Industrial plants and small distribution substations need a fixed indoor vacuum circuit breaker for 12 kV cubicles. It switches a 630 A feeder and clears its short circuits. The operator stands at the front, must be shielded from high voltage, and must see whether the breaker is open or closed, whether it is ready to close, and how often it has worked.

It opens by hand at any time, and also on a 220 V command or on current from the cubicle's transformers. Closing must be barred when control power is missing, yet a deliberate override must allow closing by hand in a dead substation. The cubicle's interlock rods, one on each side, follow the main contacts.

The maker builds 3,000 a year. This is a middle-priced product: cost matters, but less than reliability. The firm has the usual switchgear shops for sheet metal, machining, plastics, coating and assembly, and suppliers for castings, forgings, pressed powder parts, ceramics, insulation, furnace work and catalogue parts.

| Target | Value |
|---|---|
| Short circuit | 20 kA for 4 s, 50 kA peak |
| Insulation | 42 kV for 1 min, 75 kV impulse; 125 mm of air from bare live metal to earth and between phases |
| Loss at 630 A, all phases | 90 W at most |
| Ready to close again | within 15 s, from 100 W at most, 220 V AC or DC |
| Effort to make it ready by hand | 5 N m at most |
| Life | 10,000 operations |
| Base | four M12 on 520 x 275 mm |
| Phases | 210 mm apart |
| Terminals | 237 and 512 mm above the base, faces 340 mm behind the front bolts; two M12, 40 mm apart vertically, for 50 x 10 bars |
| Room | 750 wide, 650 high, 510 mm deep |
| Mass | 120 kg at most |
| Interlock stroke | 25 mm at least |
| Free signal contacts | 5 make, 5 break |

**Design reasoning**

## What the terminal heights leave

The lower terminals sit 237 mm above the base. With a 64 mm terminal and 125 mm of air, earthed metal beneath may reach 237 − 32 − 125 = 80 mm. That settles the layout: a low deck at 78 mm carries the poles, and the mechanism stands in a tall housing in front. The frame becomes an L, whose earthed back wall shields the operator up to 445 mm. The upper terminals stand higher, at 512, so an earthed screen must be added there, unless the buyer confirms that his cubicle has one.

At 50 kA, neighbouring phases push each other with 2×10⁻⁷ × 50,000² / 0.21 = 2.4 kN per metre, about 650 N over the 275 mm between terminals. So each pole has four M10 screws at its foot and a stay to the back wall.

| Choice | Taken | Alternative | Why it loses |
|---|---|---|---|
| Mechanism | in front of the poles | under them | 80 mm of height; the closing springs need 252 mm from crank axis to anchor |
| Phase insulation | epoxy cylinder round each interrupter | bare interrupters on posts | the live end caps, 83 mm across, would have only 152 − 42 = 110 mm of air to the earthed back wall |
| Closing energy | springs wound by a small motor | magnet | 36 J in about 50 ms is 720 W; a capacitor could supply that, but not in a dead substation |
| Charging drive | hook that runs ahead | chain wheel fixed to the camshaft | 174° in 50 ms is 60 rad/s, so the 2.8 times faster pinion would reach 170 rad/s, against 1.8 in charging |

## Carrying 630 A through a moving contact

Each interrupter has two alumina tubes, 88 mm in diameter, and slotted copper-chromium contacts 50 mm across, 11 mm apart when open. The 24 mm moving stem carries 1.4 A/mm² above its clamp. The 40 x 8 mm flexible conductor carries 630 / 320 = 2 A/mm². At 20 kA for 4 s it warms by about 90 K between its bolted ends (62.5 A/mm², no heat lost).

Brazing leaves the copper stems too soft for threads, so stainless couplings are brazed into them. The interrupter hangs from the upper seat alone. Finned upper seats give their heat to air that rises through the cylinder and leaves under the cap.

Ten disc springs in the insulating rod press the contacts together with about 1,900 N. The rod travels 14 mm: 11 of gap and 3 of squeeze.

## Thirty-six joules, with some to spare

Closing stores about 14 J in the contact springs (3 × 1.5 kN × 3.2 mm) and 22 J in the opening springs (3 × 450 N × 16 mm).

Two closing springs of 13.4 N/mm are stretched from 9.3 to 69.3 mm by 30 mm cranks: 2 × 6.7 × (69.3² − 9.3²) = 63 J. Their wire, 6.5 mm on a 43 mm mean diameter, sees 8 × 929 × 43 / (π × 6.5³) × 1.23 = 455 MPa. They have no hooks, as their end turns screw into flat hangers.

Their peak torque is 37 N m. The 25 N m gear motor gives 70 through a 10:28 chain, before losses. By hand, a 25:1 worm turns the same drive shaft. One-way clutches keep the two drives apart.

A single tooth on the chain wheel pulls a hook on the camshaft's drive wheel. The hook is lifted 4° past dead centre, and the springs then turn the shaft onto the closing latch at 6°. After a closing the camshaft runs on into the next charge. A roller backstop holds it there, so the cam cannot return under its roller and block a trip. It sees 37 N m at worst, about 75 as it bites, of 90.

## Holding closed, and letting go with a finger

The cam turns one main shaft by 45°, and three toggles drive the poles. Held closed, each toggle stands 15° short of straight, so its link acts on an arm of only 10 mm. The three together ask for about 45 N m.

The reduction goes on through the trip train. A pawl takes 45 N m / 35 mm = 1.3 kN and leans 3.5 mm off the latch shaft's axis, which makes 4.5 N m. A blade of 64.6 mm radius leaves about 70 N on the trip half-shaft. The open button, a shunt release and two overcurrent releases each turn it. An oil damper ends the opening stroke.

The lockout magnet's plunger bars the closing plate without power. A screw behind the front cover can park it lifted, which is the override. A separate bar prevents closing when already closed.

## Materials and processes at 3,000 a year

| Pieces | Material | Process and what it asks |
|---|---|---|
| Frame | S235, 3 and 4 mm | laser, bend, weld; bearing seats bored in line afterwards, hence the plugged 50 mm hole in the right wall |
| Cover | DC01, 1.5 mm | laser, bend |
| Fascia, buttons, flags, tray; pole caps | PC-ABS V0; PC V0 | moulded, with draft |
| Pole cylinders, rods | epoxy | cast round waisted metal inserts |
| Seats; terminals | A356; 6101-T6 | gravity die cast, 1 mm or more of stock on current faces; turned; all silvered |
| Interrupter | copper, copper-chromium, 304L, alumina | turned, drawn, fired, vacuum brazed; stainless nickelled at its joints |
| Main shaft; camshaft | C45 | turned from round bar, then splined; sawn from drawn splined bar |
| Cam, hook, latches, most pins | 16MnCr5 | milled or turned, case-hardened |
| Most arms, links, levers | S355 | stamped or laser-cut; link eyes reamed |
| Hangers; cranks | C45 | stamped; cut from plate and bored |
| Light levers | sintered steel | pressed, so one constant outline per level |
| Worm box; wheel | 6061-T6; CuAl10 | milled; hobbed |
| Solenoid yokes; bobbins | DC01; PA6-GF30 | progressive die; moulded |
| Springs | spring steel, stainless | coiled |

Bought: gear motor, chain, needle bearings, roller clutches, disc springs, flexible conductors, switches, rectifiers, lockout magnet, counter, rail terminals and fasteners.

## Building it from the inside out

1. Weld, bore and coat the frame, then press in the bearings and stick on the spring label.
2. Fit the damper, latch shafts, pole levers and rocker. Thread the main shaft through its arms and sleeves, then hook on the opening springs.
3. Add releases, backstop, camshaft, hand drive, motor, chain and closing springs.
4. Add flags, switches and control board.
5. Braze the interrupters, build each pole on the bench, bolt it on and pin its rod through the floor or side wall.
6. Fit the terminal strip, wire, set and test; hang the cover.

## Check against the brief

| Target | Verdict |
|---|---|
| Base, phases, terminals | met, nominal sizes as given |
| Room | met: 668 wide over the side levers, 587.5 high, 456 deep over the buttons |
| Mass | 100 kg estimated; to be weighed |
| Air | met without busbars: 127 mm from lower terminal to deck, 131 from lower seat to deck inside the cylinder, 146 between terminals; elsewhere more, or epoxy lies between |
| 42 kV, 75 kV, 20 kA, 50 kA | to be tested |
| Loss | to be tested; 65 µΩ a pole would give 3 × 630² × 65 µΩ = 77 W |
| Ready again | time met: one camshaft turn at 17 × 10/28 rpm takes 9.9 s; the motor is rated 70 W, its draw at the peak of the load is to be tested |
| Hand effort | to be tested; 37 / 2.8 / 25 = 0.5 N m without friction, about 2 expected |
| 10,000 operations | to be tested |
| Interlock stroke | met only by rods that rise to the rear at about 11 to 83°: at best, at 47°, 31 mm at 42 mm radius, with the shaft resting on its pawl; an upright rod gets 23, a level one 21, so the side levers must be turned to suit the buyer's rods |
| Free contacts | met: 6 make, 6 break |
| Indication | position flag, charge flag and counter have their windows; not met until the flags are lettered, which the model lacks |
| Cost | not costed; to be priced before release |

Weak spots still open:
- The closing springs hold 63 J, less than twice the 36 J they must store. Stronger ones would eat into the hand clutch's margin, about 15 of 20.5 N m. If the present springs fail to close onto 50 kA, they must grow, and the hand clutch and the backstop with them.
- A lower busbar end that reaches more than 34 mm below its terminal's centre uses up the air clearance, so these bars must end within that, 14 mm beyond the lower bolt's centre, and leave to the rear. Ends of 20 mm would leave 119 mm of air. The buyer has yet to agree, or the deck must drop 6 mm; the mounting drawing is still to be made.

To the buyer: after a closing the backstop holds the springs part stretched, which could injure a fitter who takes them for slack. So the charge flag is to read "charged" or "not ready", never "discharged", and a label on the back wall, in sight once the cover is off, says that the springs are at rest only when the cranks point down. This warns him, but doesn't bar his hand, nor that of whoever turns the override's screw, beside the left crank. A guard over cranks and springs must be designed before release.

He can't let the backstop's housing go by mistake. A closing leaves the camshaft about 85° into the next charge, and from 20° to 142° the right crank stands 1.25 mm before the head of at least one of the housing's screws, which then can't come out. That one M5 holds the 37 N m, as 1.2 kN at 30 mm. Below 20° the springs give 3.5 N m at most; beyond 142° only the charging drive brings the shaft, and it then carries the load.

design.py (build123d, millimetres) builds the pieces and their assembly, and ends with product, the parts list, where each made piece names the folder of its shop programs. Its other words: bodies: what moves as one, the first standing still; joins: how the copies of a body hold; joints: a tree, each at 0 in the pose drawn; stops: copies that meet at the end of a range; loops: pins that close a linkage; couples: gears, screws, belts and cables; followers: pushed along until they touch; springs: their two ends; order: each copy with the way it comes from, and how far; show: about six seconds of the product at work; stands: false if it is held, hung or bolted down; mounted: what a wall, door or bench holds; along: threaded on before the wire is fixed; pushed: stays until it is moved on; in_place: wound, tied or threaded where it sits; yearly: how many are made in a year; spec: the ratings, loads, sizes and flows of such a product; turn: leaves its place by turning; lead: screwed in along its way; drives: what moves each axis; tools: tool points with their payload; harnesses: wires and cables with their ends, holds and runs, cut to length; fills: oil, gas, sand, potting or vacuum in a vessel, not drawn. Part 1 of 7:

FILE: design.py
"""Fixed three-pole vacuum circuit breaker, 12 kV, 630 A, 20 kA, with a motor-charged spring mechanism."""

import math
from collections import namedtuple

from build123d import *


# A pair of numbers is a place (y, z) in side view, and an angle there runs from the rear (0) over the top (90).

# Frame
WIDTH = 588
FRONT = -12  # face of the fascia
PAD_H = 4
PLATE = 4
FLOOR_Z = PAD_H + PLATE
ROOF_Z = 445
PLATE_W = 586
BACK_Y = 168
KNEE_Z = 232
SLOPE = 20
DECK_Z = 78
REAR_Y = 429
LIP_Z = 22.5
SIDE_T = 3
SIDE_X = 284.5  # inner faces
INNER_X, OUTER_X = 46, 177  # partitions: the faces toward the middle
MOUNTS = [(x, FRONT + 115 + y) for x in (-260, 260) for y in (0, 275)]  # four M12 on 520 x 275
LIFT_HOLES = [(140, 415), (140, 372)]  # behind the board
ACCESS_D = 26  # plugged holes that the shafts are pushed in through
BORING_D, PILOT_D = 50, 40  # on the camshaft's axis: the boring bar enters by the right wall, and its pilot leaves by the left one
HARNESS_WAY = (112, 420)
HARNESS_HOLE, GROMMET_D = (-107, 112), 40  # x, y in the roof
TAB_L, TAB_H, TAB_PLAY = 16, 3, 0.2  # tabs locate the plates in slots, and are plug-welded there
FLOOR_TABS_Y, ROOF_TAB_Y = (55, 175), 82
TIE_H = 5
BOND_AT = (98, 385)  # the harness's earth wire
EARTH_AT = (105, 40)  # x, z on the rear face
FLOOR_WINDOW, REAR_WINDOW, REAR_WINDOW_Z = (120, 72), (120, 42), 39  # a hand reaches each rod's pin and lock nut through these

# Cover and fascia; pairs are (x, z)
COVER_T = 1.5
COVER_FLANGE = 18
COVER_SIDE_Z = (24, 426)
COVER_SCREWS = [(-276.5, 17), (276.5, 17)]
COVER_PEGS = [(-230, 10), (230, 10)]  # x, y: they reach from the cover's flange down through the roof
PEG_D, PEG_L = 5, 8
FASCIA_W = 373
FASCIA_Z = (9.5, 444.5)
FASCIA_WALL, FASCIA_SKIRT = 2.5, 1.8
FASCIA_RIM = 5
FASCIA_SCREWS = [(x, z) for x in (-166, 166) for z in (35, 262, 420)] + [(-35, 35), (35, 420)]
GROOVE_W, GROOVE_DEEP = 1.2, 0.8
GROOVES_X = (27, 51.5, 90)
HEADER_Z = 402
LABEL_Z = 131
LABEL_T = 0.3
HEADER_LABEL = (0, 420, 358, 34)  # x, z, wide, high
RATING_LABEL = (-135, 73, 87, 111)
WARNING_LABEL = (158.5, 73.5, 42, 110)
SPRING_LABEL = (232, 345, 80, 40)  # on the back wall, for the fitter: the springs are at rest only when the cranks point down
FLAG_WINDOW = (36, 23)
FLAG_WINDOW_Z = 363
COUNTER_WINDOW = (22, 9)
BUTTON_X, BUTTON_Z = 70.5, 226.5
BUTTON_W, BUTTON_H = 37, 34.5
BUTTON_STROKE = 5
BUTTON_WELL, BUTTON_SOCKET = 18, (-9, -1)
BUTTON_LEAD = 1  # the rim's bevel clears the well's inside corner
WELL_SLOT, WELL_SLOT_Z = 6, -9.5

# Poles
POLE_PITCH = 210
POLES_X = (-POLE_PITCH, 0, POLE_PITCH)
POLE_Y = 320
POLE_R, POLE_WALL = 73.5, 7
POLE_TOP = 574
POLE_TAPER = 2.5  # on the radius, top to foot
SPINE_W, SPINE_FACE, SPINE_R = 45, 40, 80  # the flat rib down the front
SPINE_TOP, SPINE_STEP = 571, 460
CAP_R, CAP_TOP, CAP_WALL = 77, 587.5, 2.5
CAP_SKIRT, CAP_CATCH, CAP_BARB_W = 6.5, 11.1, 6
CAP_BORE = (69.5, 69.3)  # radii at the rim and under the lid
CAP_NECK, CAP_RING = 72, 3  # outer radius of the posts between ring and lid, and the ring's thickness
STAY_Z = 387
TERMINAL_Z = (237, 512)
TERMINAL_Y = FRONT + 455
TERMINAL_D = 64
TERMINAL_SCREW_X = 18
BAR_BOLTS = [(0, -20), (0, 20)]  # two M12 for a 50 x 10 bar end
FOOT_BOLTS = [(s * x, y) for x, y in ((25, 77), (50, -64)) for s in (-1, 1)]  # the rear pair stands clear of the mounting pads
FOOT_PAD_R, FOOT_PAD_H = 13.5, 36  # 6 of epoxy lie all round each insert, toward the bore too
SEAT_BOLTS = [(x, y) for x in (-49, 49) for y in (-28, 28)]
SEAT_R, SEAT_T, SEAT_FACE = 64, 12, 55
SEAT_VENTS = [(-49, 0), (49, 0)]
SEAT_FINS = [(0, -58, -18), *[(s * x, front, rear) for x, front, rear in ((19.5, -53, 22), (34.5, -46, 22)) for s in (-1, 1)]]  # x, from and to y
CAST_STOCK, CAST_DRAFT = 1.5, 2
TERMINAL_GRIP = 42  # under the washers of its screws
TERMINAL_L = TERMINAL_Y - POLE_Y - SEAT_FACE
LEDGE_Z = (292, 480)  # ends of the inner ribs that carry the seats
FLEX_BOLTS = [(-10, -30), (10, -30)]
FLEX_W, FLEX_T, FLEX_PAD_Y = 40, 8, -19

# Interrupter and insulating rod. It is brazed in vacuum with AgCu28, so every stainless piece is nickelled at its joints
GAP, CONTACT_FORCE = 11, 1900
CERAMIC_D, CERAMIC_WALL, CERAMIC_H = 88, 6, 72
END_CAP_H, END_CAP_T = 12, 1
SHIELD_T = 1
BOTTLE_Z = 301
BOTTLE_MID = BOTTLE_Z + END_CAP_H + CERAMIC_H
BOTTLE_TOP = BOTTLE_MID + SHIELD_T + CERAMIC_H + END_CAP_H
CONTACT_Z = 385  # face of the moving contact
CONTACT_D, CONTACT_T = 50, 6
CONTACT_SLOT_X, CONTACT_SLOT_W = 13, 2.5
STEM_D = 24
SPIGOT_D, SPIGOT_H = 12, 2  # centres a contact on its stem
KEYWAY_W, KEYWAY_DEEP = 5, 1.5  # keeps the bellows from being twisted
COUPLING_D, COUPLING_L = 17, 24  # steel threads, brazed into the soft copper of both stems
COUPLING_NOSE, COUPLING_SUNK = (20, 11), 0.5  # the moving one reaches through the flexible conductor; the fixed one stays under its stem's face
GUIDE_Z, GUIDE_D, GUIDE_FLANGE = (-12, 29), 36, 2
GUIDE_PLATE, GUIDE_PLATE_T = (60, 42, 9), 5  # long, wide, corners
GUIDE_SCREWS = [(x, y) for x in (-24, 24) for y in (-10, 10)]
GUIDE_AT = BOTTLE_Z - GUIDE_PLATE_T - GUIDE_FLANGE  # 2 clear of the lower seat: the interrupter hangs from the upper one alone
END_CAP_HOLE = 32
STEM_Z = 244
FIXED_STEM_L = LEDGE_Z[1] - CONTACT_Z - GAP - CONTACT_T
BELLOWS_Z = (BOTTLE_Z + END_CAP_T, 360)
BELLOWS_D = (32.5, 44)
KEYWAY_L = GUIDE_AT + GUIDE_Z[1] + 1 - STEM_Z
CLAMP_H, CLAMP_SLIT, CLAMP_SCREW = 18, 2, (20, 18)
CLAMP_BOLTS = [(-13, -13), (13, -13)]  # they draw the flexible conductor against the clamp
EYE_SLOT = (12, 10.05)
ROD_Z = (73, 214)  # its lock nut lies under the deck
EYE_L = 53  # from the pin to the end of the thread
CUP_Z = 170
CUP_H = ROD_Z[1] - CUP_Z
DISCS_Z = (181, 199)
PISTON_D, PISTON_COLLAR = 16, 5
PISTON_SHANK, PISTON_NECK, PISTON_THREAD = 15, 3, 33
PISTON_END = PISTON_COLLAR + PISTON_SHANK + PISTON_NECK + PISTON_THREAD
SPRING_NUT_D, SPRING_NUT_H = 36, 11

# Drawn and spun pieces: the inner face, from the rim to the hole in the floor
SEAL_R = (CERAMIC_D - CERAMIC_WALL - END_CAP_T) / 2  # the cap's thin wall stands edge-on on the ceramic, and bends as the braze cools
END_CAP_LINE = [(SEAL_R, END_CAP_H), (SEAL_R, END_CAP_T), (END_CAP_HOLE / 2, END_CAP_T)]
END_SHIELD_LINE = [(31.5, 24), (31, SHIELD_T), (24.5, SHIELD_T)]
BELLOWS_SHIELD_LINE = [(24.2, 14), (24.1, SHIELD_T), (STEM_D / 2 + 0.05, SHIELD_T)]
ARC_SHIELD_LINE = [(35.5, 41), (34, 35), (34, -44), (28, -44)]  # it hangs with its flared rim down, 8.8 or more from all that is live
DRAW_R = 2

# Main shaft and pole drive
MAIN = (130, 133)
MAIN_L = 488
MAIN_THREAD, MAIN_THREAD_L = 24, 9
SHAFT_NUT_D, SHAFT_NUT_H, SHAFT_NUT_SLOT = 33, 8, (5, 2, 5)  # slots: wide, deep, long
SPLINE, SPLINE_PLAY = (26, 30, 6), 0.06  # ISO 14, 6 x 26 x 30
SLEEVE_D, SLEEVE_BORE = 35, SPLINE[1] + 0.05
SWING = 45  # from open to the cam's crest
FULL_SWING = SWING + 0.3  # there the damper's roller meets a buffer
ARM_T = 5
ARM_GAP = 25
PLAY = 0.5  # sideways, between plates that pass each other
END_PLAY = 0.5  # at each clip of a shaft that spans the welded and painted frame
POLE_ARM, POLE_ARM_AT = 40, 217
POLE_LINK = 55
LEVER_PIVOT = (250, 50)
LEVER_FRONT, LEVER_REAR, LEVER_SPRING = 122, 70, 78
BRACKET_SCREWS = (27, 45.5)  # down the slope from the knee
BRACKET_BEND, BRACKET_HOOK = 58, 18
SIDE_LEVER_X = 330
SIDE_LEVER, SIDE_LEVER_AT, SIDE_LEVER_T = 42, 115, 4
SIDE_SHAFT_D, SIDE_BUSH_D = 23, 44  # the cutters for the main bearings' seats pass through the bushes' holes in both walls
SIDE_BUSH_L, SIDE_BUSH_TONGUE, SIDE_BUSH_SLIT = 12, (5, 9), 1.5  # four tongues, wide and long, snap behind the wall
SIDE_BUSH_FLANGE, SIDE_BUSH_WALL, SIDE_BUSH_BARB = 51, 1.6, 0.6
COLLAR_X = (POLE_PITCH + ARM_GAP / 2 + ARM_T, MAIN_L / 2 - SHAFT_NUT_H)
SIDE_PIN_X = sum(COLLAR_X) / 2
DAMPER_X = -84
DAMPER_ARM, DAMPER_ARM_AT = 42, 340
DAMPER_ROLLER = 24
DAMPER_Z = 18
DAMPER_FLOOR, DAMPER_TOP, DAMPER_STROKE = 46, 92, 7  # it is met when the contacts are 6 apart
DAMPER_BORE, DAMPER_LAND, DAMPER_COLLAR = 24, 9, 15
THROTTLE_D, THROTTLES = 2.2, [(-9.3, 0), (9.3, 0)]
GLAND_D, GLAND_L, GLAND_HEX, GLAND_RING = 27, 14, 32, 2

# Charging and closing
CAM = (70, 271)
CAM_SPLINE = (16, 20, 4)  # ISO 14, 6 x 16 x 20
RACE_D, RACE_L = 25, (12.5, 20.5)  # inner rings of the left bearing and of the chain wheel's bush
CAM_BEARING_L, WHEEL_BUSH_L = RACE_L[0] - PLAY, RACE_L[1] - PLAY  # the left bearing locates the camshaft, which floats in the backstop
BACKSTOP, BACKSTOP_FLOAT = (30, 37, 30), 1.5  # the right bearing is a roller clutch too, HFL3030: bore, outside, long
BACKSTOP_BODY, BACKSTOP_SPIGOT, BACKSTOP_FLANGE = 47, 45, (72, 6)  # its housing bears the rollers' wedging force, so it is stouter than the left one
BACKSTOP_SCREW_R, BACKSTOP_SCREW_AT = 30, 22
BACKSTOP_FACE, SPOT_FACE = BACKSTOP_FLANGE[0] + 2, 0.5
END_WASHER_D, END_WASHER_T, END_SCREW_HEAD = 26, 5, 17.92  # ISO 10642 M8
CAM_X, CAM_W = 98, 12
CAM_RISE = (135, 236, 239)  # start of the rise, start and end of the dwell
CAM_NOSE, CAM_LET_DOWN, CAM_HEEL = 259, 2.2, 290  # up to its nose it falls so far, and sets the holding pawl down gently
CAM_SPEEDS = [(0, 0), (0.2, 1), (0.3, 1), (0.5, 0.6), (0.9, 0.6), (1, 0)]  # share of the rise, and the main shaft's speed there: it slows before the contacts meet
CAM_ROLLER = 30
ROCKER_PIVOT = (145, 236)
ROCKER = 54
DRIVE_ARM, DRIVE_ARM_AT = 42, 153
DRIVE_LINK, DRIVE_LINK_T = 89, 4
CRANK, CRANK_T = 30, 16
CRANKS_X = (26, 185)
SPRINGS_X = (0, 227)
ANCHOR = (30, 22)
HANGER_T = 4
COIL_R, COIL_WIRE, COIL_TURNS = 21.5, 6.5, 22  # closing springs, 13.4 N/mm
END_TURNS, END_PITCH = 2.5, 9.3  # they are opened out, and screwed into a hanger
COIL_START = 17  # from a hanger's eye
COIL_HOLE = 7.2  # in a hanger
CHARGED = 186  # six degrees past dead centre
DRIVE = (44, 132)
CHAIN_X, CHAIN_SET = 133, 2  # the drive's travel in its slots
CHAIN_PITCH, CHAIN_LINKS, CHAIN_ROLLER = 12.7, 42, 8.51  # ISO 606 08B-1
TEETH = (28, 10)
TOOTH_W, TOOTH_H = 7.2, 3  # its height over the pitch circle
WHEEL_X, WHEEL_T, WHEEL_R = 143, 13, 42
WHEEL_GROOVE = (10.5, 8, 5)  # round the hook's pin, for its spring: radius, wide, deep
KEY_W, KEY_L, KEY_FLOOR, KEY_TOP = 5, 16, 5, 10.3  # DIN 6885 on a shaft of 16
HOOK_R, HOOK_AT = 32, 264
HOOK_TAIL, HOOK_HEEL = ((-8, 9), 3), ((-18, -2.7), 5)  # centre and radius
HOOK_LIFT = 22  # there the heel lands on the chain wheel's hub
HOLD_R, HOLD_AT, HOLD_ROLLER = 35, 90, 13
LIFT_PIN_R, LIFT_PIN_AT = 46, 87.5  # the hook pulls until 4 degrees past dead centre, where the springs give 3.5 N m against 2.1 of friction, and is clear before the latch
FINGER_X, FINGER_AT = 117.5, 253
FINGER_PIN = (34, 232)  # radius, angle
MOTOR_Z, MOTOR_D = 56, 66
MOTOR_SHAFT_D, SPROCKET_HUB = 20, 9
MOTOR_COLLAR, MOTOR_COLLAR_Z = (26, 6), 15  # the gear motor locates its own shaft
OLDHAM_X, OLDHAM_FLOAT = (96, 118), 0.5  # the coupling between motor and worm box takes up 1 sideways, half a degree, and 1 in the bay's width
TONGUE_W, TONGUE_L, TONGUE_PLAY = 6, 8, 0.15
MOTOR_SCREWS = [(DRIVE[0] + y, z) for y in (-21, 21) for z in (33, 152)]
WORM_X, WORM_Z = 160, 160
WORM_MODULE, WORM_TEETH, WORM_WHEEL_W = 1.5, 25, 10
WORM_L, WORM_HEX = 22, 12  # the thread's length; the flats for the crank
WORM_BOX_X, WORM_BOX_Y, WORM_BOX_Z = 142, (12, 76), (96, 181)
WORM_BOX_SCREWS = [(20, 106), (68, 106), (66, 174)]
CLOSER = (38, 208)  # closing shaft
CLOSER_X = 157.5  # its latch
BEARING_PLATE_T, BEARING_PLATE_SCREWS = 3, [(17, 193), (17, 259)]
PUSH_X, PUSH_FLANGE = 66.5, (14, 33.5)
PUSH_SLOT, PUSH_RECESS = 3, (12, 0.5)  # its travel under the screw; wide, deep
BAR_X, BAR_T, BAR_DROP = 69, 4, 4.5  # the bar against a second closing
BAR_STUB = (8, 8.5)  # diameter, length

# Trip latch
HALF = (38, 210)  # trip half-shaft
LATCH = (100, 190)  # latch shaft
LATCH_TURN = 35
BLADE_X, BLADE_T, BLADE_PIN_AT = -94, 6, 110
BLADE_DROP, BLADE_RIM = 7.7, 7  # its tip's angle under the line of the shafts, and the width of its rim
LATCH_D = 16
BUFFER_X, BUFFER_D, BUFFER_STUD = (-96, -78.5), (14, 26), 18  # rings that stop the latch blade and the main shaft
BUFFER_GIVE = 6  # degrees that the blade may swing on into its buffer
LATCH_ARM, LATCH_ARM_AT = 38, 112
LATCH_ARMS_X = (-92, -78)
PAWL_T, PAWL_DROP = 8, 1  # the cam lifts it so much further than it needs to drop in
PAWL_AT = 148.7  # it leans on the latch shaft
STOP_R, STOP_PIN = 17, 5  # stop pins in the partitions' slots
CLOSER_STOP_AT, LATCH_STOP_AT = 45, 60
PADDLE_T, PUSH_T = 2, 2.5
PADDLE_FACE = 7.5  # paddles and push plate, before their shafts
TRIP_STUD = (12, 2)  # its head
STOP_BRACKET_Y, STOP_BRACKET_T, STOP_BRACKET_SCREWS = 14, 3, [(24.5, 220), (24.5, 232)]
STOP_SCREW = (-66.5, 239)  # x, z

# Solenoids
TRIP_COILS_X = (-156, -117, -70.5)  # two overcurrent releases, then the shunt release
COIL_BRACKET_Y, COIL_BRACKET_Z, COIL_BRACKET_T = 3, (124, 160), 2.5
COIL_BRACKET_SCREWS = [(22, 134), (22, 152)]
YOKE_W, YOKE_L, YOKE_T = 32, 63, 3
YOKE_TOP = 162
STIPPLE_D, STIPPLE_DEEP, STIPPLE_PITCH, STIPPLE_COUNT, STIPPLE_Z = 1.2, 0.15, 3, (10, 17), -32
PLUNGER_D, BARREL_D = 11, 13.6
YOKE_HOLES = [(-7, -11), (7, -11), (0, -29), (-7, -47), (7, -47)]
YOKE_SCREWS, CLOSING_YOKE_SCREWS = YOKE_HOLES[:3], YOKE_HOLES[:2] + YOKE_HOLES[3:4]  # the closing release's longer screws end beside its coil
PLUNGER_TIP, PLUNGER_STROKE, PLUNGER_TAIL = 20, 22, 38
PLUNGER_WASHER = (4, 8, 1.5)  # rubber, under the lock nut
PLUNGER_ROD, ROD_THREADS, STRIKER_THREAD = 60, (9, 16), 11
BULLETS, BULLETS_WAY = [(-140, 60, 26), (-128, 76, 58), (-112, 66, 24)], (5, -4, 1)  # connectors in the trip releases' leads
CLOSE_COIL = (69, 181)
LOCKOUT_HOLE = (6.5, 6)  # in the push plate's flange: behind the closing shaft, across
LOCKOUT, LOCKOUT_AT = (CLOSER[0] + LOCKOUT_HOLE[0], CLOSER[1] + PUSH_FLANGE[1] - PUSH_T / 2), 105  # the plunger's nose, and its line, which leans clear of the camshaft
LOCKOUT_FRAME, LOCKOUT_W, LOCKOUT_H = (15, 55), 20, 24
LOCKOUT_STROKE, LOCKOUT_TAIL = 4, 58
LOCKOUT_SCREWS = (25, 45)
PARKING_SCREW, PARKING_L, PARKING_TIP = LOCKOUT_FRAME[1] + LOCKOUT_STROKE - 1.6, 16, 1  # an M3 that is run in under the lifted plunger's cap puts the lockout out of use
PARKING_TRAVEL = PARKING_L - PARKING_TIP - PLATE - 2.4  # until its head meets its lock nut

# Indicators and controls
FLAGS = (72, 367)
FLAG_R, FLAG_W, FLAG_TURN = 70, 46, 25
FLAG_WALL, FLAG_WEB, FLAG_DRAFT, FLAG_SLEEVE = 2.5, 2, 0.6, 14
FLAGS_X = (0, 108)
CHARGE_WINDOW_X = 111
FLAG_LEVER, FLAG_LINK = 70, 148
FLAG_TAIL, FLAG_TAIL_AT = 50, 272
FLAG_PEG = (35, 200)  # radius, angle: it swings the counter's lever through 42 degrees
COUNTER = (5, 305)
COUNTER_LEVER, COUNTER_LINK = 14, 61
COUNTER_SCREWS_Z = (285, 319)
COUNTER_BRACKET_T, COUNTER_BRACKET_SCREWS = 3, [(30, 308), (30, 319)]
LIMIT = (45.25, 390.5)  # motor limit switches
LIMIT_T, LIMIT_TAB = 10.3, 16
LIMIT_BUTTON = (10.75, -6.3)  # its tip
LIMIT_TABS = {"COM": -10, "NO": 0, "NC": 10}
LIMIT_SCREWS = [(5.15, 11.1), (-5.15, -11.1)]
LIMIT_HOLES = [(LIMIT[0] + y, LIMIT[1] + z) for y, z in LIMIT_SCREWS]
LIMIT_WASHER = (3.2, 9, 0.8)  # ISO 7093
FLAG_STOP = (67, 387)
SWITCH_PLATE_T, SWITCH_PLATE_SCREWS_X = 1.5, (139, 160)
AUX = (50, 318)
AUX_ARM, AUX_ARM_AT, AUX_LEVER, AUX_LINK = 60, 130, 28, 165  # lever and link would come in line only 12 degrees past the main shaft's buffer
AUX_ARM_X = -190
AUX_SCREWS = [(0, -22), (0, 22)]
AUX_WAFERS, AUX_PITCH, AUX_FIRST = 8, 7, 16
AUX_TABS = (12, 31)  # their tips, from the axis
TIP_T, STRIP_T = 3, 2  # light levers and their links
TRAY_Y, TRAY_Z = (20, 120), (225, 412)
TRAY_SCREWS = [(70, 231), (70, 406)]
TRAY_H, TRAY_BOSSES = 14, [(y - sum(TRAY_Y) / 2, z - sum(TRAY_Z) / 2) for y, z in TRAY_SCREWS]
TRAY_GRIP = (70, 31, 9)  # over the middle, long, deep
BOARD, BOARD_T = (92, 160), 1.6
BOARD_HOLES = [(-41, z) for z in (-75, 75)] + [(-27, z) for z in (-11, 34)] + [(41, z) for z in (-75, -25, 25, 75)]
HEADER_AT, HEADER_WAYS, HEADER_PITCH = (28, 73.5), (14, 15), 5.08  # two plug-in terminal rows, by their outermost ways
BOARD_LIFT = 11
RECTIFIER, RECTIFIER_TAB, RECTIFIER_PITCH = (28.6, 7.6), (6.3, 0.8, 21), 16.6  # GBPC case: square and high; its tabs, and how far they stand apart
CLOSING_RECTIFIER, MOTOR_RECTIFIER, TRIP_RECTIFIER = (148, 271), (135, 56), (55, 118)  # behind the camshaft, the motor and the trip releases
RAIL_X, RAIL_Y, RAIL_H = (-57.5, 278), 50, 15  # IEC 60715 top hat, 35 x 15
RAIL_SCREWS_X = (-40, 110, 260)
WAYS, WAY_W, WAY_L, WAY_H = 50, 6.2, 42, 26.5
WAYS_X, WAY_MOUTH = -47, 14
DIVIDERS, DIVIDER_T = (10, 30), 2.5  # after these ways
END_STOP_W = 8
WIRED_WAYS = [(1, 10), (11, 15), (19, 24), (25, 30), (31, 36), (37, 42)]  # each takes a branch of the harness

PITCHES = {3: 0.5, 4: 0.7, 5: 0.8, 6: 1, 8: 1.25, 10: 1.5, 12: 1.75}
FINE, RELIEF = 1.5, 2.5  # pitch of the M27 and M36 threads, and the groove that they run out in

UP = (Align.CENTER, Align.CENTER, Align.MIN)
DOWN = (Align.CENTER, Align.CENTER, Align.MAX)
RIGHT, LEFT, BACK, FORE, TOP, UNDER = (1, 0, 0), (-1, 0, 0), (0, 1, 0), (0, -1, 0), (0, 0, 1), (0, 0, -1)
O = (0, 0)


def polar(p, r, angle):
    return (p[0] + r * math.cos(math.radians(angle)), p[1] + r * math.sin(math.radians(angle)))


def heading(p, q):
    return math.degrees(math.atan2(q[1] - p[1], q[0] - p[0])) % 360


def knee(pivot, arm, pin, link, hand=1):
    """The end of an arm on a pivot, tied to a pin by a link."""
    d = math.dist(pivot, pin)
    return polar(pivot, arm, heading(pivot, pin) + hand * math.degrees(math.acos((arm**2 + d**2 - link**2) / (2 * arm * d))))


def lever_pin(turn):
    return knee(LEVER_PIVOT, LEVER_FRONT, polar(MAIN, POLE_ARM, POLE_ARM_AT + turn), POLE_LINK)


def rocker_pin(turn):
    return knee(ROCKER_PIVOT, ROCKER, polar(MAIN, DRIVE_ARM, DRIVE_ARM_AT + turn), DRIVE_LINK, -1)


def on_slope(down, inward):
    """A place so far down the sloping wall from the knee, and so far in from its outer face."""
    return polar(polar((BACK_Y, KNEE_Z), down, 270 + SLOPE), inward, 180 + SLOPE)


# The linkage, open
POLE_PIN = polar(MAIN, POLE_ARM, POLE_ARM_AT)
LEVER_PIN = lever_pin(0)
LEVER_AT = heading(LEVER_PIN, LEVER_PIVOT)
ROD_PIN = polar(LEVER_PIVOT, LEVER_REAR, LEVER_AT)
ROD_TRAVEL = polar(LEVER_PIVOT, LEVER_REAR, heading(lever_pin(SWING), LEVER_PIVOT))[1] - ROD_PIN[1]  # gap and wipe
SPRING_PIN = polar(LEVER_PIVOT, -LEVER_SPRING, LEVER_AT)
SPRING_HOOK = polar(on_slope(BRACKET_BEND, PLATE + 2), BRACKET_HOOK - 1.7, 225 + SLOPE)
SPRING_FOOT = polar(SPRING_PIN, 6.95, heading(SPRING_HOOK, SPRING_PIN))
DRIVE_PIN = polar(MAIN, DRIVE_ARM, DRIVE_ARM_AT)
ROCKER_PIN = rocker_pin(0)
ROCKER_AT = heading(ROCKER_PIVOT, ROCKER_PIN)
ROCKER_TURN = heading(ROCKER_PIVOT, rocker_pin(SWING)) - ROCKER_AT
BAR_NOTCH = (CLOSER[0] + PUSH_FLANGE[0] + PLAY, CLOSER[1] + PUSH_FLANGE[1])  # when it has dropped
BAR_AT = heading(BAR_NOTCH, ROCKER_PIVOT) - BAR_DROP
CRANK_AT = heading(CAM, ANCHOR)
CRANK_PIN = polar(CAM, CRANK, CRANK_AT)
COIL_L = math.dist(CRANK_PIN, ANCHOR) - 2 * COIL_START  # free; fitted, it is one END_PITCH longer
HOOK_PIN = polar(CAM, HOOK_R, HOOK_AT)
HOLD_PIN = polar(CAM, HOLD_R, HOLD_AT)
HELD_PIN = polar(CAM, HOLD_R, HOLD_AT - CHARGED)
LIFT_PIN = polar(CAM, LIFT_PIN_R, LIFT_PIN_AT)
BACKSTOP_SCREWS = [polar(O, BACKSTOP_SCREW_R, ear + s * BACKSTOP_SCREW_AT) for ear in (0, 180) for s in (-1, 1)]
BACKSTOP_HOLES = [(CAM[0] + y, CAM[1] + z) for y, z in BACKSTOP_SCREWS]
BACKSTOP_X = CRANKS_X[1] - BACKSTOP_FLOAT - BACKSTOP[2]
BACKSTOP_RACE_L = BACKSTOP[2] + 2 * BACKSTOP_FLOAT
PAWL_PIN = polar(MAIN, LATCH_ARM, LATCH_ARM_AT)
DAMPER_PIN = polar(MAIN, DAMPER_ARM, DAMPER_ARM_AT)
BLADE_AT = heading(LATCH, HALF) + BLADE_DROP
BLADE_BACK, BLADE_BACK_AT = 9, 181  # its upper edge: how far from the shaft it runs, and which way
BUFFERS = [polar(polar(LATCH, 42, BLADE_BACK_AT - LATCH_TURN), BLADE_BACK + BUFFER_D[1] / 2, BLADE_BACK_AT - LATCH_TURN - 90),
           polar(polar(MAIN, DAMPER_ARM, DAMPER_ARM_AT + FULL_SWING), (DAMPER_ROLLER + BUFFER_D[1]) / 2, DAMPER_ARM_AT + FULL_SWING + 90)]
DAMPER_SCREWS = [polar(O, 23, a) for a in (90, 210, 330)]
FLAG_PIN = knee(FLAGS, FLAG_LEVER, ROCKER_PIN, FLAG_LINK)
PEG_PIN = polar(FLAGS, *FLAG_PEG)
COUNTER_PIN = knee(COUNTER, COUNTER_LEVER, PEG_PIN, COUNTER_LINK)
AUX_ARM_PIN = polar(MAIN, AUX_ARM, AUX_ARM_AT)
AUX_PIN = knee(AUX, AUX_LEVER, AUX_ARM_PIN, AUX_LINK)
CHAIN_AT = heading(CAM, DRIVE)
LOCKOUT_HOLES = [polar(LOCKOUT, s, LOCKOUT_AT) for s in LOCKOUT_SCREWS]
PARKING_HOLE = polar(LOCKOUT, PARKING_SCREW, LOCKOUT_AT)
LOCKOUT_SWITCH = polar(polar(LOCKOUT, LOCKOUT_TAIL + LOCKOUT_STROKE - 1.5 + LIMIT_BUTTON[0], LOCKOUT_AT), LIMIT_BUTTON[1], LOCKOUT_AT + 90)  # the last 1.5 of the stroke press it
LOCKOUT_SWITCH_HOLES = [polar(LOCKOUT_SWITCH, math.hypot(*p), LOCKOUT_AT + heading(O, p)) for p in LIMIT_SCREWS]
SHELL_LINE = [(COVER_T, ROOF_Z), (BACK_Y, ROOF_Z), (BACK_Y, KNEE_Z), (BACK_Y + (KNEE_Z - DECK_Z) * math.tan(math.radians(SLOPE)), DECK_Z), (REAR_Y, DECK_Z), (REAR_Y, FLOOR_Z)]
PARTITIONS_X = (-OUTER_X - PLATE, -INNER_X - PLATE, INNER_X, OUTER_X)  # left faces
LUG_X = ARM_GAP / 2 + ARM_T + PLAY  # inner faces of the lever lugs
ANCHOR_X = 5.5  # inner faces of the anchor lugs
LEVER_LUGS_X = [x + u for x in POLES_X for u in (-LUG_X - PLATE, LUG_X)]
ANCHOR_LUGS_X = [x + u for x in SPRINGS_X for u in (-ANCHOR_X - PLATE, ANCHOR_X)]
BAY = OUTER_X + PLATE - INNER_X  # over the two partitions of a bay
BASE_ACCESS = [LEVER_PIVOT, (POLE_Y, 42)]
LEFT_ACCESS = [HALF, LATCH, *BASE_ACCESS]
RIGHT_ACCESS = [ROCKER_PIVOT, FLAGS, *BASE_ACCESS]
WAY_X = [WAYS_X + (k + 0.5) * WAY_W + DIVIDER_T * sum(k >= n for n in DIVIDERS) for k in range(WAYS)]

# Coil springs: wire, outside, fitted length
OPENING_SPRING = (4, 24, math.dist(SPRING_FOOT, SPRING_HOOK))
DAMPER_SPRING = (1.5, 16, DAMPER_FLOOR - DAMPER_Z - 8)
BUTTON_SPRING = (0.8, 10.4, BUTTON_WELL - 1)
PLUNGER_SPRING = (0.8, 13.2, PLUNGER_TAIL)

# Torsion springs: mean radius, wire, length and turns; then the working and the fixed leg, and the z at which each ends
Torsion = namedtuple("Torsion", "r wire length turns legs ends")
SHAFT_SPRING = Torsion(7, 1.2, 6, 3.25, (21, 14), (None, 11))
LATCH_SPRING = Torsion(9.6, 1.8, 16, 7.25, (21, 10), (None, 27))
PAWL_SPRING = Torsion(4.6, 0.8, 5, 4.25, (8, 8), (-3, 9))
HOOK_SPRING = Torsion(7.6, 0.8, 5, 3.25, (11, 6), (-3, 9))
HOLDING_SPRING = Torsion(5.5, 1.2, 15.5, 11.25, (13, 7), (-9.5, -4.5))
BAR_SPRING = Torsion(9.2, 1.2, 17.5, 10.25, (14, 10), (-4, 21.5))


def spring_hook(spring, p=O, turn=0, way=1):
    """Where the working leg is hooked in; the spring's z runs to the right (1) or the left (-1)."""
    return polar(polar(p, spring.legs[0], turn), -way * spring.r, turn + 90)


def spring_foot(spring, p, turn, way=1):
    """Where the fixed leg is hooked in."""
    return polar(polar(p, -spring.r, turn), way * spring.legs[1], turn + (90 if spring.ends[0] else -90))


def behind_stop_pin(spring, angle):
    return angle - math.degrees(math.asin((spring.r + spring.wire / 2 + STOP_PIN / 2) / STOP_R))


# How each is turned on its shaft
CLOSER_SPRING_AT, LATCH_SPRING_AT, HALF_SPRING_AT = behind_stop_pin(SHAFT_SPRING, CLOSER_STOP_AT), behind_stop_pin(LATCH_SPRING, LATCH_STOP_AT), 83
HOLDING_SPRING_AT, HOOK_SPRING_AT, BAR_SPRING_AT = PAWL_AT - heading(O, spring_hook(HOLDING_SPRING)), HOOK_AT - 90, 135
FLAG_SPRING_AT = -heading(O, spring_hook(PAWL_SPRING)) - math.degrees(math.acos((FLAG_SLEEVE + PAWL_SPRING.wire) / 2 / math.hypot(*spring_hook(PAWL_SPRING))))  # its hook lies on the back of the flag's sleeve


# Places


def side(x, p=O, turn=0):
    """Sets a piece drawn in side view at x: its z runs to the right."""
    return Plane.YZ.offset(x).location * Pos(*p) * Rot(0, 0, turn)


def side_left(x, p=O, turn=0):
    return side(x, p, turn) * Rot(180, 0, 0)


def aim(at, way):
    return Plane(at, x_dir=BACK if abs(way[0]) else RIGHT, z_dir=way).location


def along(x, p, q):
    """Stands a spring at p, pointing to q."""
    return side(x, p, heading(p, q) - 90) * Rot(-90, 0, 0)


def in_poles(z, spots=(O,), way=TOP):
    return [aim((x + u, POLE_Y + v, z), way) for x in POLES_X for u, v in spots]


# Sketches and features


def outline(corners):
    """A polygon; a third number rounds that corner."""
    with BuildSketch() as sketch:
        Polygon(*[c[:2] for c in corners], align=None)
        for c in corners:
            if len(c) > 2:
                fillet(sketch.vertices().sort_by_distance((c[0], c[1], 0))[0], c[2])
    return sketch.sketch


def half_section(corners):
    """An outline of (radius, z) to revolve."""
    return Plane.XZ * outline(corners)


def stepped(z, *steps):
    """The half section of a shaft that starts at z, from (diameter, length)."""
    corners = [(0, z)]
    for d, length in steps:
        corners += [(d / 2, z), (d / 2, z + length)]
        z += length
    return half_section(corners + [(0, z)])


def lobes(*eyes):
    """Circles (place, radius), each joined to the next by tangents."""
    with BuildSketch() as sketch:
        for (p, a), (q, b) in zip(eyes, eyes[1:]):
            way, spread = heading(p, q), math.degrees(math.acos((a - b) / math.dist(p, q)))
            with BuildLine():
                Line(polar(p, a, way - spread), polar(q, b, way - spread))
                ThreePointArc(polar(q, b, way - spread), polar(q, b, way), polar(q, b, way + spread))
                Line(polar(q, b, way + spread), polar(p, a, way + spread))
                ThreePointArc(polar(p, a, way + spread), polar(p, a, way + 180), polar(p, a, way - spread))
            make_face()
    return sketch.sketch


def sheet_faces(line, t, r):
    """Both faces of a bent sheet that lies to the right of a line, with their bend radii."""
    ways = [heading(p, q) for p, q in zip(line, line[1:])]
    near, far = [line[0]], [polar(line[0], t, ways[0] - 90)]
    for p, a, b in zip(line[1:], ways, ways[1:]):
        bend = (b - a + 180) % 360 - 180
        near.append((*p, r + t * (bend < 0)))
        far.append((*polar(p, t / math.cos(math.radians(bend / 2)), a + bend / 2 - 90), r + t * (bend > 0)))
    return near + [line[-1]], far + [polar(line[-1], t, ways[-1] - 90)]


def folded(line, t, r):
    near, far = sheet_faces(line, t, r)
    return outline(near + far[::-1])


def sector(inner, outer, start, end):
    with BuildSketch() as sketch:
        with BuildLine():
            arcs = [CenterArc(O, r, start, end - start) for r in (inner, outer)]
            for k in (0, 1):
                Line(arcs[0] @ k, arcs[1] @ k)
        make_face()
    return sketch.sketch


def block(x, y, z, mode=Mode.ADD):
    """A box between two values on each axis."""
    with Locations((sum(x) / 2, sum(y) / 2, sum(z) / 2)):
        Box(abs(x[1] - x[0]), abs(y[1] - y[0]), abs(z[1] - z[0]), mode=mode)


def boss(d, z, *spots, mode=Mode.ADD):
    """Cylinders between two heights."""
    with Locations(*[(*p, z[0]) for p in spots or [O]]):
        Cylinder(d / 2, z[1] - z[0], align=UP, mode=mode)


def holes(d, *spots, z=(-700, 700)):
    boss(d, z, *spots, mode=Mode.SUBTRACT)


def drill(d, depth, way, *places):
    with Locations(*[aim(at, way) for at in places]):
        Cylinder(d / 2, depth, align=UP, mode=Mode.SUBTRACT)


def blind_hole(d, depth, way, *places, point=140):
    """Ends in the drill's point."""
    drill(d, depth, way, *places)
    with Locations(*[aim(at, way) * Pos(0, 0, depth) for at in places]):
        Cone(d / 2, 0, d / 2 / math.tan(math.radians(point / 2)), align=UP, mode=Mode.SUBTRACT)


def tap(d, depth, way, *places):
    """Blind threads; the core drill goes two pitches deeper."""
    blind_hole(round(d - PITCHES[d], 1), depth + 2 * PITCHES[d], way, *places)
    drill(d, depth, way, *places)


def rolled(d):
    """The diameter on which a thread is rolled."""
    return d - 0.65 * PITCHES[d]


def rims(builder, *levels):
    """The round edges at both ends of a turned piece, or at these of its levels."""
    groups = builder.edges().filter_by(GeomType.CIRCLE).group_by(Axis.Z)
    return [edge for level in levels or (0, -1) for edge in groups[level]]


def outer_rims(builder, *levels):
    return [max(rims(builder, level), key=lambda edge: edge.radius) for level in levels or (0, -1)]


def inner_rims(builder, *levels):
    return [min(rims(builder, level), key=lambda edge: edge.radius) for level in levels]


def roots(builder, z):
    """The inside edges that lie flat at this height."""
    return [edge for edge in builder.edges().filter_by(Plane.XY) if abs(edge.center().Z - z) < 0.01 and edge.is_interior]


def inside_corners(builder):
    """The upright edges of a plate that a cutter leaves round."""
    return [edge for edge in builder.edges().filter_by(Axis.Z) if edge.is_interior]


def sheet_corners(builder, t):
    return [edge for edge in builder.edges().filter_by(GeomType.LINE) if abs(edge.length - t) < 0.001]


def cross_hole(d, z, angle=0, length=200):
    with Locations(Pos(0, 0, z) * Rot(0, 0, angle) * Rot(0, 90, 0)):
        Cylinder(d / 2, length, mode=Mode.SUBTRACT)


def spline_section(sizes, play=0):
    """ISO 14 straight spline; a tooth points along x."""
    root, tip, tooth = sizes
    with BuildSketch() as sketch:
        for angle in (0, 60, 120):
            Rectangle(2 * tip, tooth + play, rotation=angle)
        Circle((tip + play) / 2, mode=Mode.INTERSECT)
        Circle((root + play) / 2)
    return sketch.sketch


def spline_hole(sizes, t, turn=0):
    extrude(Rot(0, 0, turn) * spline_section(sizes, SPLINE_PLAY), t, mode=Mode.SUBTRACT)


# Standard parts

CAP_HEADS = {3: (5.5, 2.5), 4: (7, 3), 5: (8.5, 4), 6: (10, 5), 8: (13, 6), 10: (16, 8), 12: (18, 10)}  # ISO 4762: head, key
NUTS = {3: (5.5, 2.4), 4: (7, 3.2), 5: (8, 4.7), 6: (10, 5.2), 8: (13, 6.8), 12: (18, 10.8)}  # ISO 4032: flats, height
WASHERS = {4: (4.3, 9, 0.8), 5: (5.3, 10, 1), 6: (6.4, 12, 1.6), 10: (10.5, 20, 2), 12: (13, 24, 2.5), 20: (21, 37, 3)}  # ISO 7089
CONICAL_WASHERS = {6: (6.4, 14, 1.5), 8: (8.4, 18, 2), 10: (10.5, 23, 2.5)}  # DIN 6796, pressed flat
CLIPS = {4: (9, 0.7), 6: (12, 0.7), 8: (16, 1), 9: (18.5, 1.1), 12: (23, 1.3)}  # DIN 6799, by groove: outside, thickness
GROOVES = {5: 4, 8: 6, 10: 8, 12: 9, 16: 12}  # by shaft
SPLIT_PIN, SPLIT_PIN_D, SPLIT_PIN_EYE, SPLIT_PIN_LEGS = 3.2, 2.9, (5.8, 6.4), (23.2, 20)  # ISO 1234: hole, over both legs, the eye's width and height, lengths
WELD_NUT = (10, 5)  # DIN 928 M6: flats, height
BUSH_FLANGE = 3
RUN, CLOSE_FIT = 0.05, 0.03  # a running shaft is so much under its size, and a close bore so much over
ROOT_R, MOULD_R = 0.5, 0.7  # in the shoulders of hardened pieces, and the inside corners of moulded ones
SHUT_OFF = 4  # the lean of a window's edge, where a mould's halves shut on each other
TIGHT = 0.02  # a bought pin's hole is so much under its size
MAIN_SEAT, CAM_SEAT, CLUTCH_SEAT, BACKSTOP_SEAT = 42 - 2 * TIGHT, 32 - TIGHT, 22 - TIGHT, BACKSTOP[1] - TIGHT  # drawn cups: HK3520 in R6; HK2512, HF1616 and HFL3030 in N6
CLUTCH_SHAFT, BACKSTOP_SHAFT = 16 - 0.01, BACKSTOP[0] - 0.01  # h6, as roller clutches need
BUSH_CLOSES = 0.03  # a clutch bush's bore, as it is pressed in
DRIVE_SEAT, WHEEL_SEAT, TAIL_SEAT = 22, 28, 14  # H7: bushes to ISO 2795 and ISO 3547 bring their own oversize, and the mandrel that presses a sintered one in sizes its bore
CLUTCH_L, CLUTCH_BUSH_L, DRIVE_BUSH_L = 16, 2.5, 6


def make_cap_screw(d, length):
    with BuildPart() as screw:
        revolve(stepped(-length, (d, length), (CAP_HEADS[d][0], d)), Axis.Z)
        chamfer(rims(screw), d / 10)
        hex_socket(CAP_HEADS[d][1], d, 0.55 * d)
    return screw.part


def make_hex_bolt(d, length):
    with BuildPart() as bolt:
        with BuildSketch():
            RegularPolygon(NUTS[d][0] / 2, 6, major_radius=False)
        extrude(amount={6: 4, 8: 5.3, 12: 7.5}[d])
        boss(d, (-length, 0))
    return bolt.part


def make_button_screw():
    """ISO 7380 M5 x 10."""
    with BuildPart() as screw:
        with BuildSketch(Plane.XZ):
            with BuildLine():
                Polyline((1.9, 2.75), (0, 2.75), (0, -10), (1.9, -10), (2.5, -9.4), (2.5, 0), (4.75, 0), (4.75, 0.4))
                ThreePointArc((4.75, 0.4), (4.3, 1.1), (1.9, 2.75))
            make_face()
        revolve(axis=Axis.Z)
        hex_socket(3, 2.75, 1.6)
    return screw.part


def hex_socket(key, z, depth):
    extrude(Plane.XY.offset(z) * outline([polar(O, key / math.sqrt(3), 60 * k) for k in range(6)]), depth, dir=UNDER, mode=Mode.SUBTRACT)


def make_end_screw():
    """ISO 10642 M8 x 20, 10.9, drawn to 17 kN; z = 0 is the top of its head."""
    with BuildPart() as screw:
        revolve(half_section([(0, -20), (3.2, -20), (4, -19.2), (4, 4 - END_SCREW_HEAD / 2), (END_SCREW_HEAD / 2, 0), (0, 0)]), Axis.Z)
        hex_socket(5, 0, 3)
    return screw.part


def make_set_screw(d, length):
    with BuildPart() as screw:
        boss(d, (-length, 0))
        chamfer(rims(screw, 0), d / 8)
        hex_socket(d / 2, 0, 0.6 * d)
    return screw.part


def make_tapping_screw():
    with BuildPart() as screw:
        revolve(half_section([(0, -9.5), (0.3, -9.5), (1.45, -7.2), (1.45, 0), (2.75, 0), (2.75, 2.4, 1.2), (0, 2.4)]), Axis.Z)
        block((-1.5, 1.5), (-0.3, 0.3), (1, 3), Mode.SUBTRACT)
        block((-0.3, 0.3), (-1.5, 1.5), (1, 3), Mode.SUBTRACT)
    return screw.part


def make_nut(d):
    flats, height = NUTS[d]
    with BuildPart() as nut:
        with BuildSketch():
            RegularPolygon(flats / 2, 6, major_radius=False)
        extrude(amount=height)
        revolve(half_section([(d / 2, 0), (0.48 * flats, 0), (0.6 * flats, 0.07 * flats), (0.6 * flats, height - 0.07 * flats), (0.48 * flats, height), (d / 2, height)]), Axis.Z, mode=Mode.INTERSECT)
    return nut.part


def make_lock_nut():
    """ISO 7040 M8."""
    with BuildPart() as nut:
        add(make_nut(8))
        revolve(half_section([(4, 6.8), (6.1, 6.8), (6.1, 9.2, 0.9), (4, 9.2)]), Axis.Z)
    return nut.part


def make_weld_nut():
    flats, height = WELD_NUT
    with BuildPart() as nut:
        Box(flats, flats, height, align=UP)
        chamfer(nut.edges().filter_by(Axis.Z), 1)
        holes(6)
    return nut.part


def make_ring(bore, outer, length):
    """Washers, plain bushes, and the room of a coil."""
    with BuildPart() as ring:
        boss(outer, (0, length))
        holes(bore)
    return ring.part


def make_sleeve(bore, outer, length, edge=0.4):
    """A turned ring with lead-ins at both ends."""
    with BuildPart() as sleeve:
        add(make_ring(bore, outer, length))
        chamfer(rims(sleeve), edge)
    return sleeve.part


def make_coil_spring(wire, outer, length):
    return make_ring(outer - 2 * wire, outer, length)


def make_e_clip(groove):
    outer, t = CLIPS[groove]
    with BuildPart() as clip:
        boss(outer, (0, t))
        holes(groove)
        extrude(outline([(0, -0.3 * groove), (outer, -0.5 * groove), (outer, 0.5 * groove), (0, 0.3 * groove)]), t, mode=Mode.SUBTRACT)
    return clip.part


# Circlip DIN 471, 14 x 1
EXTERNAL_CIRCLIP_T = 1  # ring thickness
EXTERNAL_CIRCLIP_LUG = 3.5  # height of the lugs, across the ring
EXTERNAL_CIRCLIP_B = 2.1  # ring's width opposite the gap
EXTERNAL_CIRCLIP_HOLE = 1.7  # plier holes
EXTERNAL_CIRCLIP_WIDE = 3.4  # width of a lug, along the ring
EXTERNAL_CIRCLIP_GROOVE = 13.4  # groove diameter
EXTERNAL_CIRCLIP_GAP = 3.3  # gap between the lugs, fitted

def make_external_circlip_ring():
    inner = EXTERNAL_CIRCLIP_GROOVE / 2  # it sits on the groove's floor
    across = EXTERNAL_CIRCLIP_GAP / 2 + EXTERNAL_CIRCLIP_WIDE / 2  # from the middle to a plier hole
    with BuildPart() as ring:
        with BuildSketch() as flat:
            with Locations((0, 0.2 * EXTERNAL_CIRCLIP_B)):
                Circle(inner + 0.8 * EXTERNAL_CIRCLIP_B)  # off centre: the ring thins towards its lugs
            with Locations((-across, -0.6 * inner), (across, -0.6 * inner)):
                Rectangle(EXTERNAL_CIRCLIP_WIDE, inner + EXTERNAL_CIRCLIP_LUG, align=(Align.CENTER, Align.MAX))
            Circle(inner + EXTERNAL_CIRCLIP_LUG, mode=Mode.INTERSECT)
            Circle(inner, mode=Mode.SUBTRACT)
            Rectangle(EXTERNAL_CIRCLIP_GAP, inner + 2 * EXTERNAL_CIRCLIP_LUG, align=(Align.CENTER, Align.MAX), mode=Mode.SUBTRACT)
            fillet(flat.vertices(), 0.15 * EXTERNAL_CIRCLIP_B)
            down = math.sqrt((inner + EXTERNAL_CIRCLIP_LUG - EXTERNAL_CIRCLIP_HOLE) ** 2 - across**2)
            with Locations((-across, -down), (across, -down)):
                Circle(EXTERNAL_CIRCLIP_HOLE / 2, mode=Mode.SUBTRACT)  # for the pliers
        extrude(amount=EXTERNAL_CIRCLIP_T)
    return ring.part


def make_dowel(d, length):
    with BuildPart() as dowel:
        boss(d, (0, length))
        chamfer(rims(dowel), d / 12)
    return dowel.part


def make_spring_pin(d, length):
    """ISO 8752, lying along x."""
    with BuildPart() as pin:
        Cylinder(d / 2, length, rotation=(0, 90, 0))
        cross_hole(0.6 * d, 0)
        block((-length, length), (-0.06 * d, 0.06 * d), (0, d), Mode.SUBTRACT)
    return pin.part


def make_split_pin(d):
    """It stands in a pin of d that lies along y, its eye up and its legs bent apart."""
    wire, (wide, high), slit = SPLIT_PIN_D, SPLIT_PIN_EYE, 0.03
    inside, centre = (wide - wire) / 2 + slit, high - wide / 2
    neck = (centre**2 + slit**2 - inside**2) / (2 * (inside - slit))
    grip = d / 2 - 0.9  # it is driven home, and the legs are bent hard round the hole's rim
    x, z = (neck + slit) * inside / (neck + inside), grip + neck * centre / (neck + inside)
    with BuildPart() as pin:
        for s, length in zip((1, -1), SPLIT_PIN_LEGS):
            with BuildSketch(Plane.XY.offset(grip)) as half_round:
                Circle(wire / 2)
                with Locations((s * (slit - wire), 0)):
                    Rectangle(2 * wire, 2 * wire, mode=Mode.SUBTRACT)
            with BuildLine(Plane.XZ) as leg:
                bent = polar((s * (slit + wire), -grip), wire, 270 - s * 30)
                Line((s * slit, grip), (s * slit, -grip))
                TangentArc((s * slit, -grip), bent, tangent=(0, -1))
                Line(bent, polar(bent, length - d - wire, 270 + s * 60))
            sweep(half_round.sketch, path=leg.line)
        with BuildLine(Plane.XZ) as eye:
            foot = TangentArc((-slit, grip), (-x, z), tangent=(0, 1))
            loop = TangentArc((-x, z), (x, z), tangent=foot % 1)
            TangentArc((x, z), (slit, grip), tangent=loop % 1)
        sweep(half_round.sketch, path=eye.line)
    return pin.part


def make_flanged_bush(bore, outer, flange, t, length=8):
    with BuildPart() as bush:
        revolve(stepped(t - length, (outer, length - t), (flange, t)), Axis.Z)
        holes(bore)
    return bush.part


def clip_end(d):
    """The steps that end a pin with the groove for its clip."""
    return (GROOVES[d], CLIPS[GROOVES[d]][1] + 0.05), (d - RUN, 1.3)


def make_headed_pin(d, grip, head=2, stub=()):
    """The head lies under z = 0, so far that its radius clears the hole's edge, and the clip's groove begins at the grip."""
    with BuildPart() as pin:
        revolve(stepped(-head - ROOT_R / 2, (d + 5, head), (d - RUN, grip + ROOT_R / 2), *clip_end(d), *stub), Axis.Z)
        fillet(inner_rims(pin, 1, *[-2] * len(stub)), ROOT_R)
        chamfer(rims(pin), 0.4)
    return pin.part


def split_pin_z(d, grip):
    return grip + WASHERS[d][2] + SPLIT_PIN / 2


def make_clevis_pin(d, grip):
    """Like a headed pin, but a washer and a split pin follow the grip."""
    with BuildPart() as pin:
        revolve(stepped(-3 - ROOT_R / 2, (d + 5, 3), (d - RUN, split_pin_z(d, grip) + 4.5)), Axis.Z)
        fillet(inner_rims(pin, 1), ROOT_R)
        chamfer(rims(pin), 0.6)
        cross_hole(SPLIT_PIN, split_pin_z(d, grip), 90)
    return pin.part


def make_clipped_shaft(d, *steps):
    """It has a clip at each end; z = 0 is the inner face of the first."""
    end = clip_end(d)
    with BuildPart() as shaft:
        revolve(stepped(-sum(length for _, length in end), *end[::-1], *steps, *end), Axis.Z)
        chamfer(rims(shaft), 0.4)
    return shaft.part


# Frame


def tab(y, z, way, t):
    """On the edge of a plate, pointing up (1) or down (-1)."""
    extrude(outline([(y - TAB_L / 2, z), (y - TAB_L / 2, z + way * TAB_H, 2), (y + TAB_L / 2, z + way * TAB_H, 2), (y + TAB_L / 2, z)]), t, dir=TOP)


def tab_slots(plates_x, y, z, t=PLATE):
    with Locations(*[(x + t / 2, y, z) for x in plates_x]):
        Box(t + TAB_PLAY, TAB_L + TAB_PLAY, PLATE, align=DOWN, mode=Mode.SUBTRACT)


def make_floor():
    with BuildPart() as floor:
        extrude(Plane.YZ * folded([(REAR_Y, PAD_H), (0, PAD_H), (0, LIP_Z)], PLATE, PLATE), PLATE_W / 2, both=True)
        for x in SPRINGS_X:
            block((x - 15, x + 15), (-1, 10), (0, LIP_Z), Mode.SUBTRACT)
        holes(22.2, *MOUNTS)
        holes(22, *[(x + u, POLE_Y + v) for x in POLES_X for u, v in FOOT_BOLTS])  # the pole screws go straight up through these
        with BuildSketch():
            with Locations(*[(x, POLE_Y) for x in POLES_X]):
                RectangleRounded(*FLOOR_WINDOW, 15)
        extrude(amount=FLOOR_Z, mode=Mode.SUBTRACT)
        for y in FLOOR_TABS_Y:
            tab_slots(PARTITIONS_X, y, FLOOR_Z)
            tab_slots((-SIDE_X - SIDE_T, SIDE_X), y, FLOOR_Z, SIDE_T)
        tab_slots(LEVER_LUGS_X, LEVER_PIVOT[0], FLOOR_Z)
        tab_slots(ANCHOR_LUGS_X, ANCHOR[0], FLOOR_Z)
        drill(6.6, 2 * PLATE, BACK, *[(x, -1, z) for x, z in COVER_SCREWS])
    return floor.part


def make_shell():
    """Roof, back wall, slope, pole deck and rear face in one sheet."""
    with BuildPart() as shell:
        extrude(Plane.YZ * folded(SHELL_LINE, PLATE, PLATE), PLATE_W / 2, both=True)
        roof = (ROOF_Z - PLATE, ROOF_Z)
        holes(GROMMET_D, HARNESS_HOLE, z=roof)
        holes(PEG_D + 0.8, *COVER_PEGS, z=roof)
        holes(5, *[(x, RAIL_Y) for x in RAIL_SCREWS_X], z=roof)
        tab_slots(PARTITIONS_X, ROOF_TAB_Y, ROOF_Z)
        holes(90, *[(x, POLE_Y) for x in POLES_X])  # rod and cooling air
        holes(11, *[(x + u, POLE_Y + v) for x in POLES_X for u, v in FOOT_BOLTS])
        drill(11, PLATE, FORE, *[(x, BACK_Y, STAY_Z) for x in POLES_X])
        drill(9, 2 * PLATE, (0, *polar(O, 1, 180 + SLOPE)), *[(x, *on_slope(s, -1)) for x in POLES_X for s in BRACKET_SCREWS])
        drill(22.2, PLATE, FORE, (EARTH_AT[0], REAR_Y, EARTH_AT[1]))
        with BuildSketch(Plane.XZ.offset(-REAR_Y)):
            with Locations(*[(x, REAR_WINDOW_Z) for x in POLES_X]):
                RectangleRounded(*REAR_WINDOW, 10)
        extrude(amount=PLATE, mode=Mode.SUBTRACT)
    return shell.part


def make_side_wall(access, boring, screws=()):
    with BuildPart() as wall:
        extrude(outline([(PLATE, FLOOR_Z, PLATE), (PLATE, ROOF_Z - PLATE), *sheet_faces(SHELL_LINE, PLATE, PLATE)[1][1:]]), SIDE_T)
        for y in FLOOR_TABS_Y:
            tab(y, FLOOR_Z, -1, SIDE_T)
        holes(18, *LIFT_HOLES)
        holes(SIDE_BUSH_D, MAIN)
        holes(ACCESS_D, *access)
        holes(boring, CAM)
        for p in screws:
            holes(4.5, p)
    return wall.part
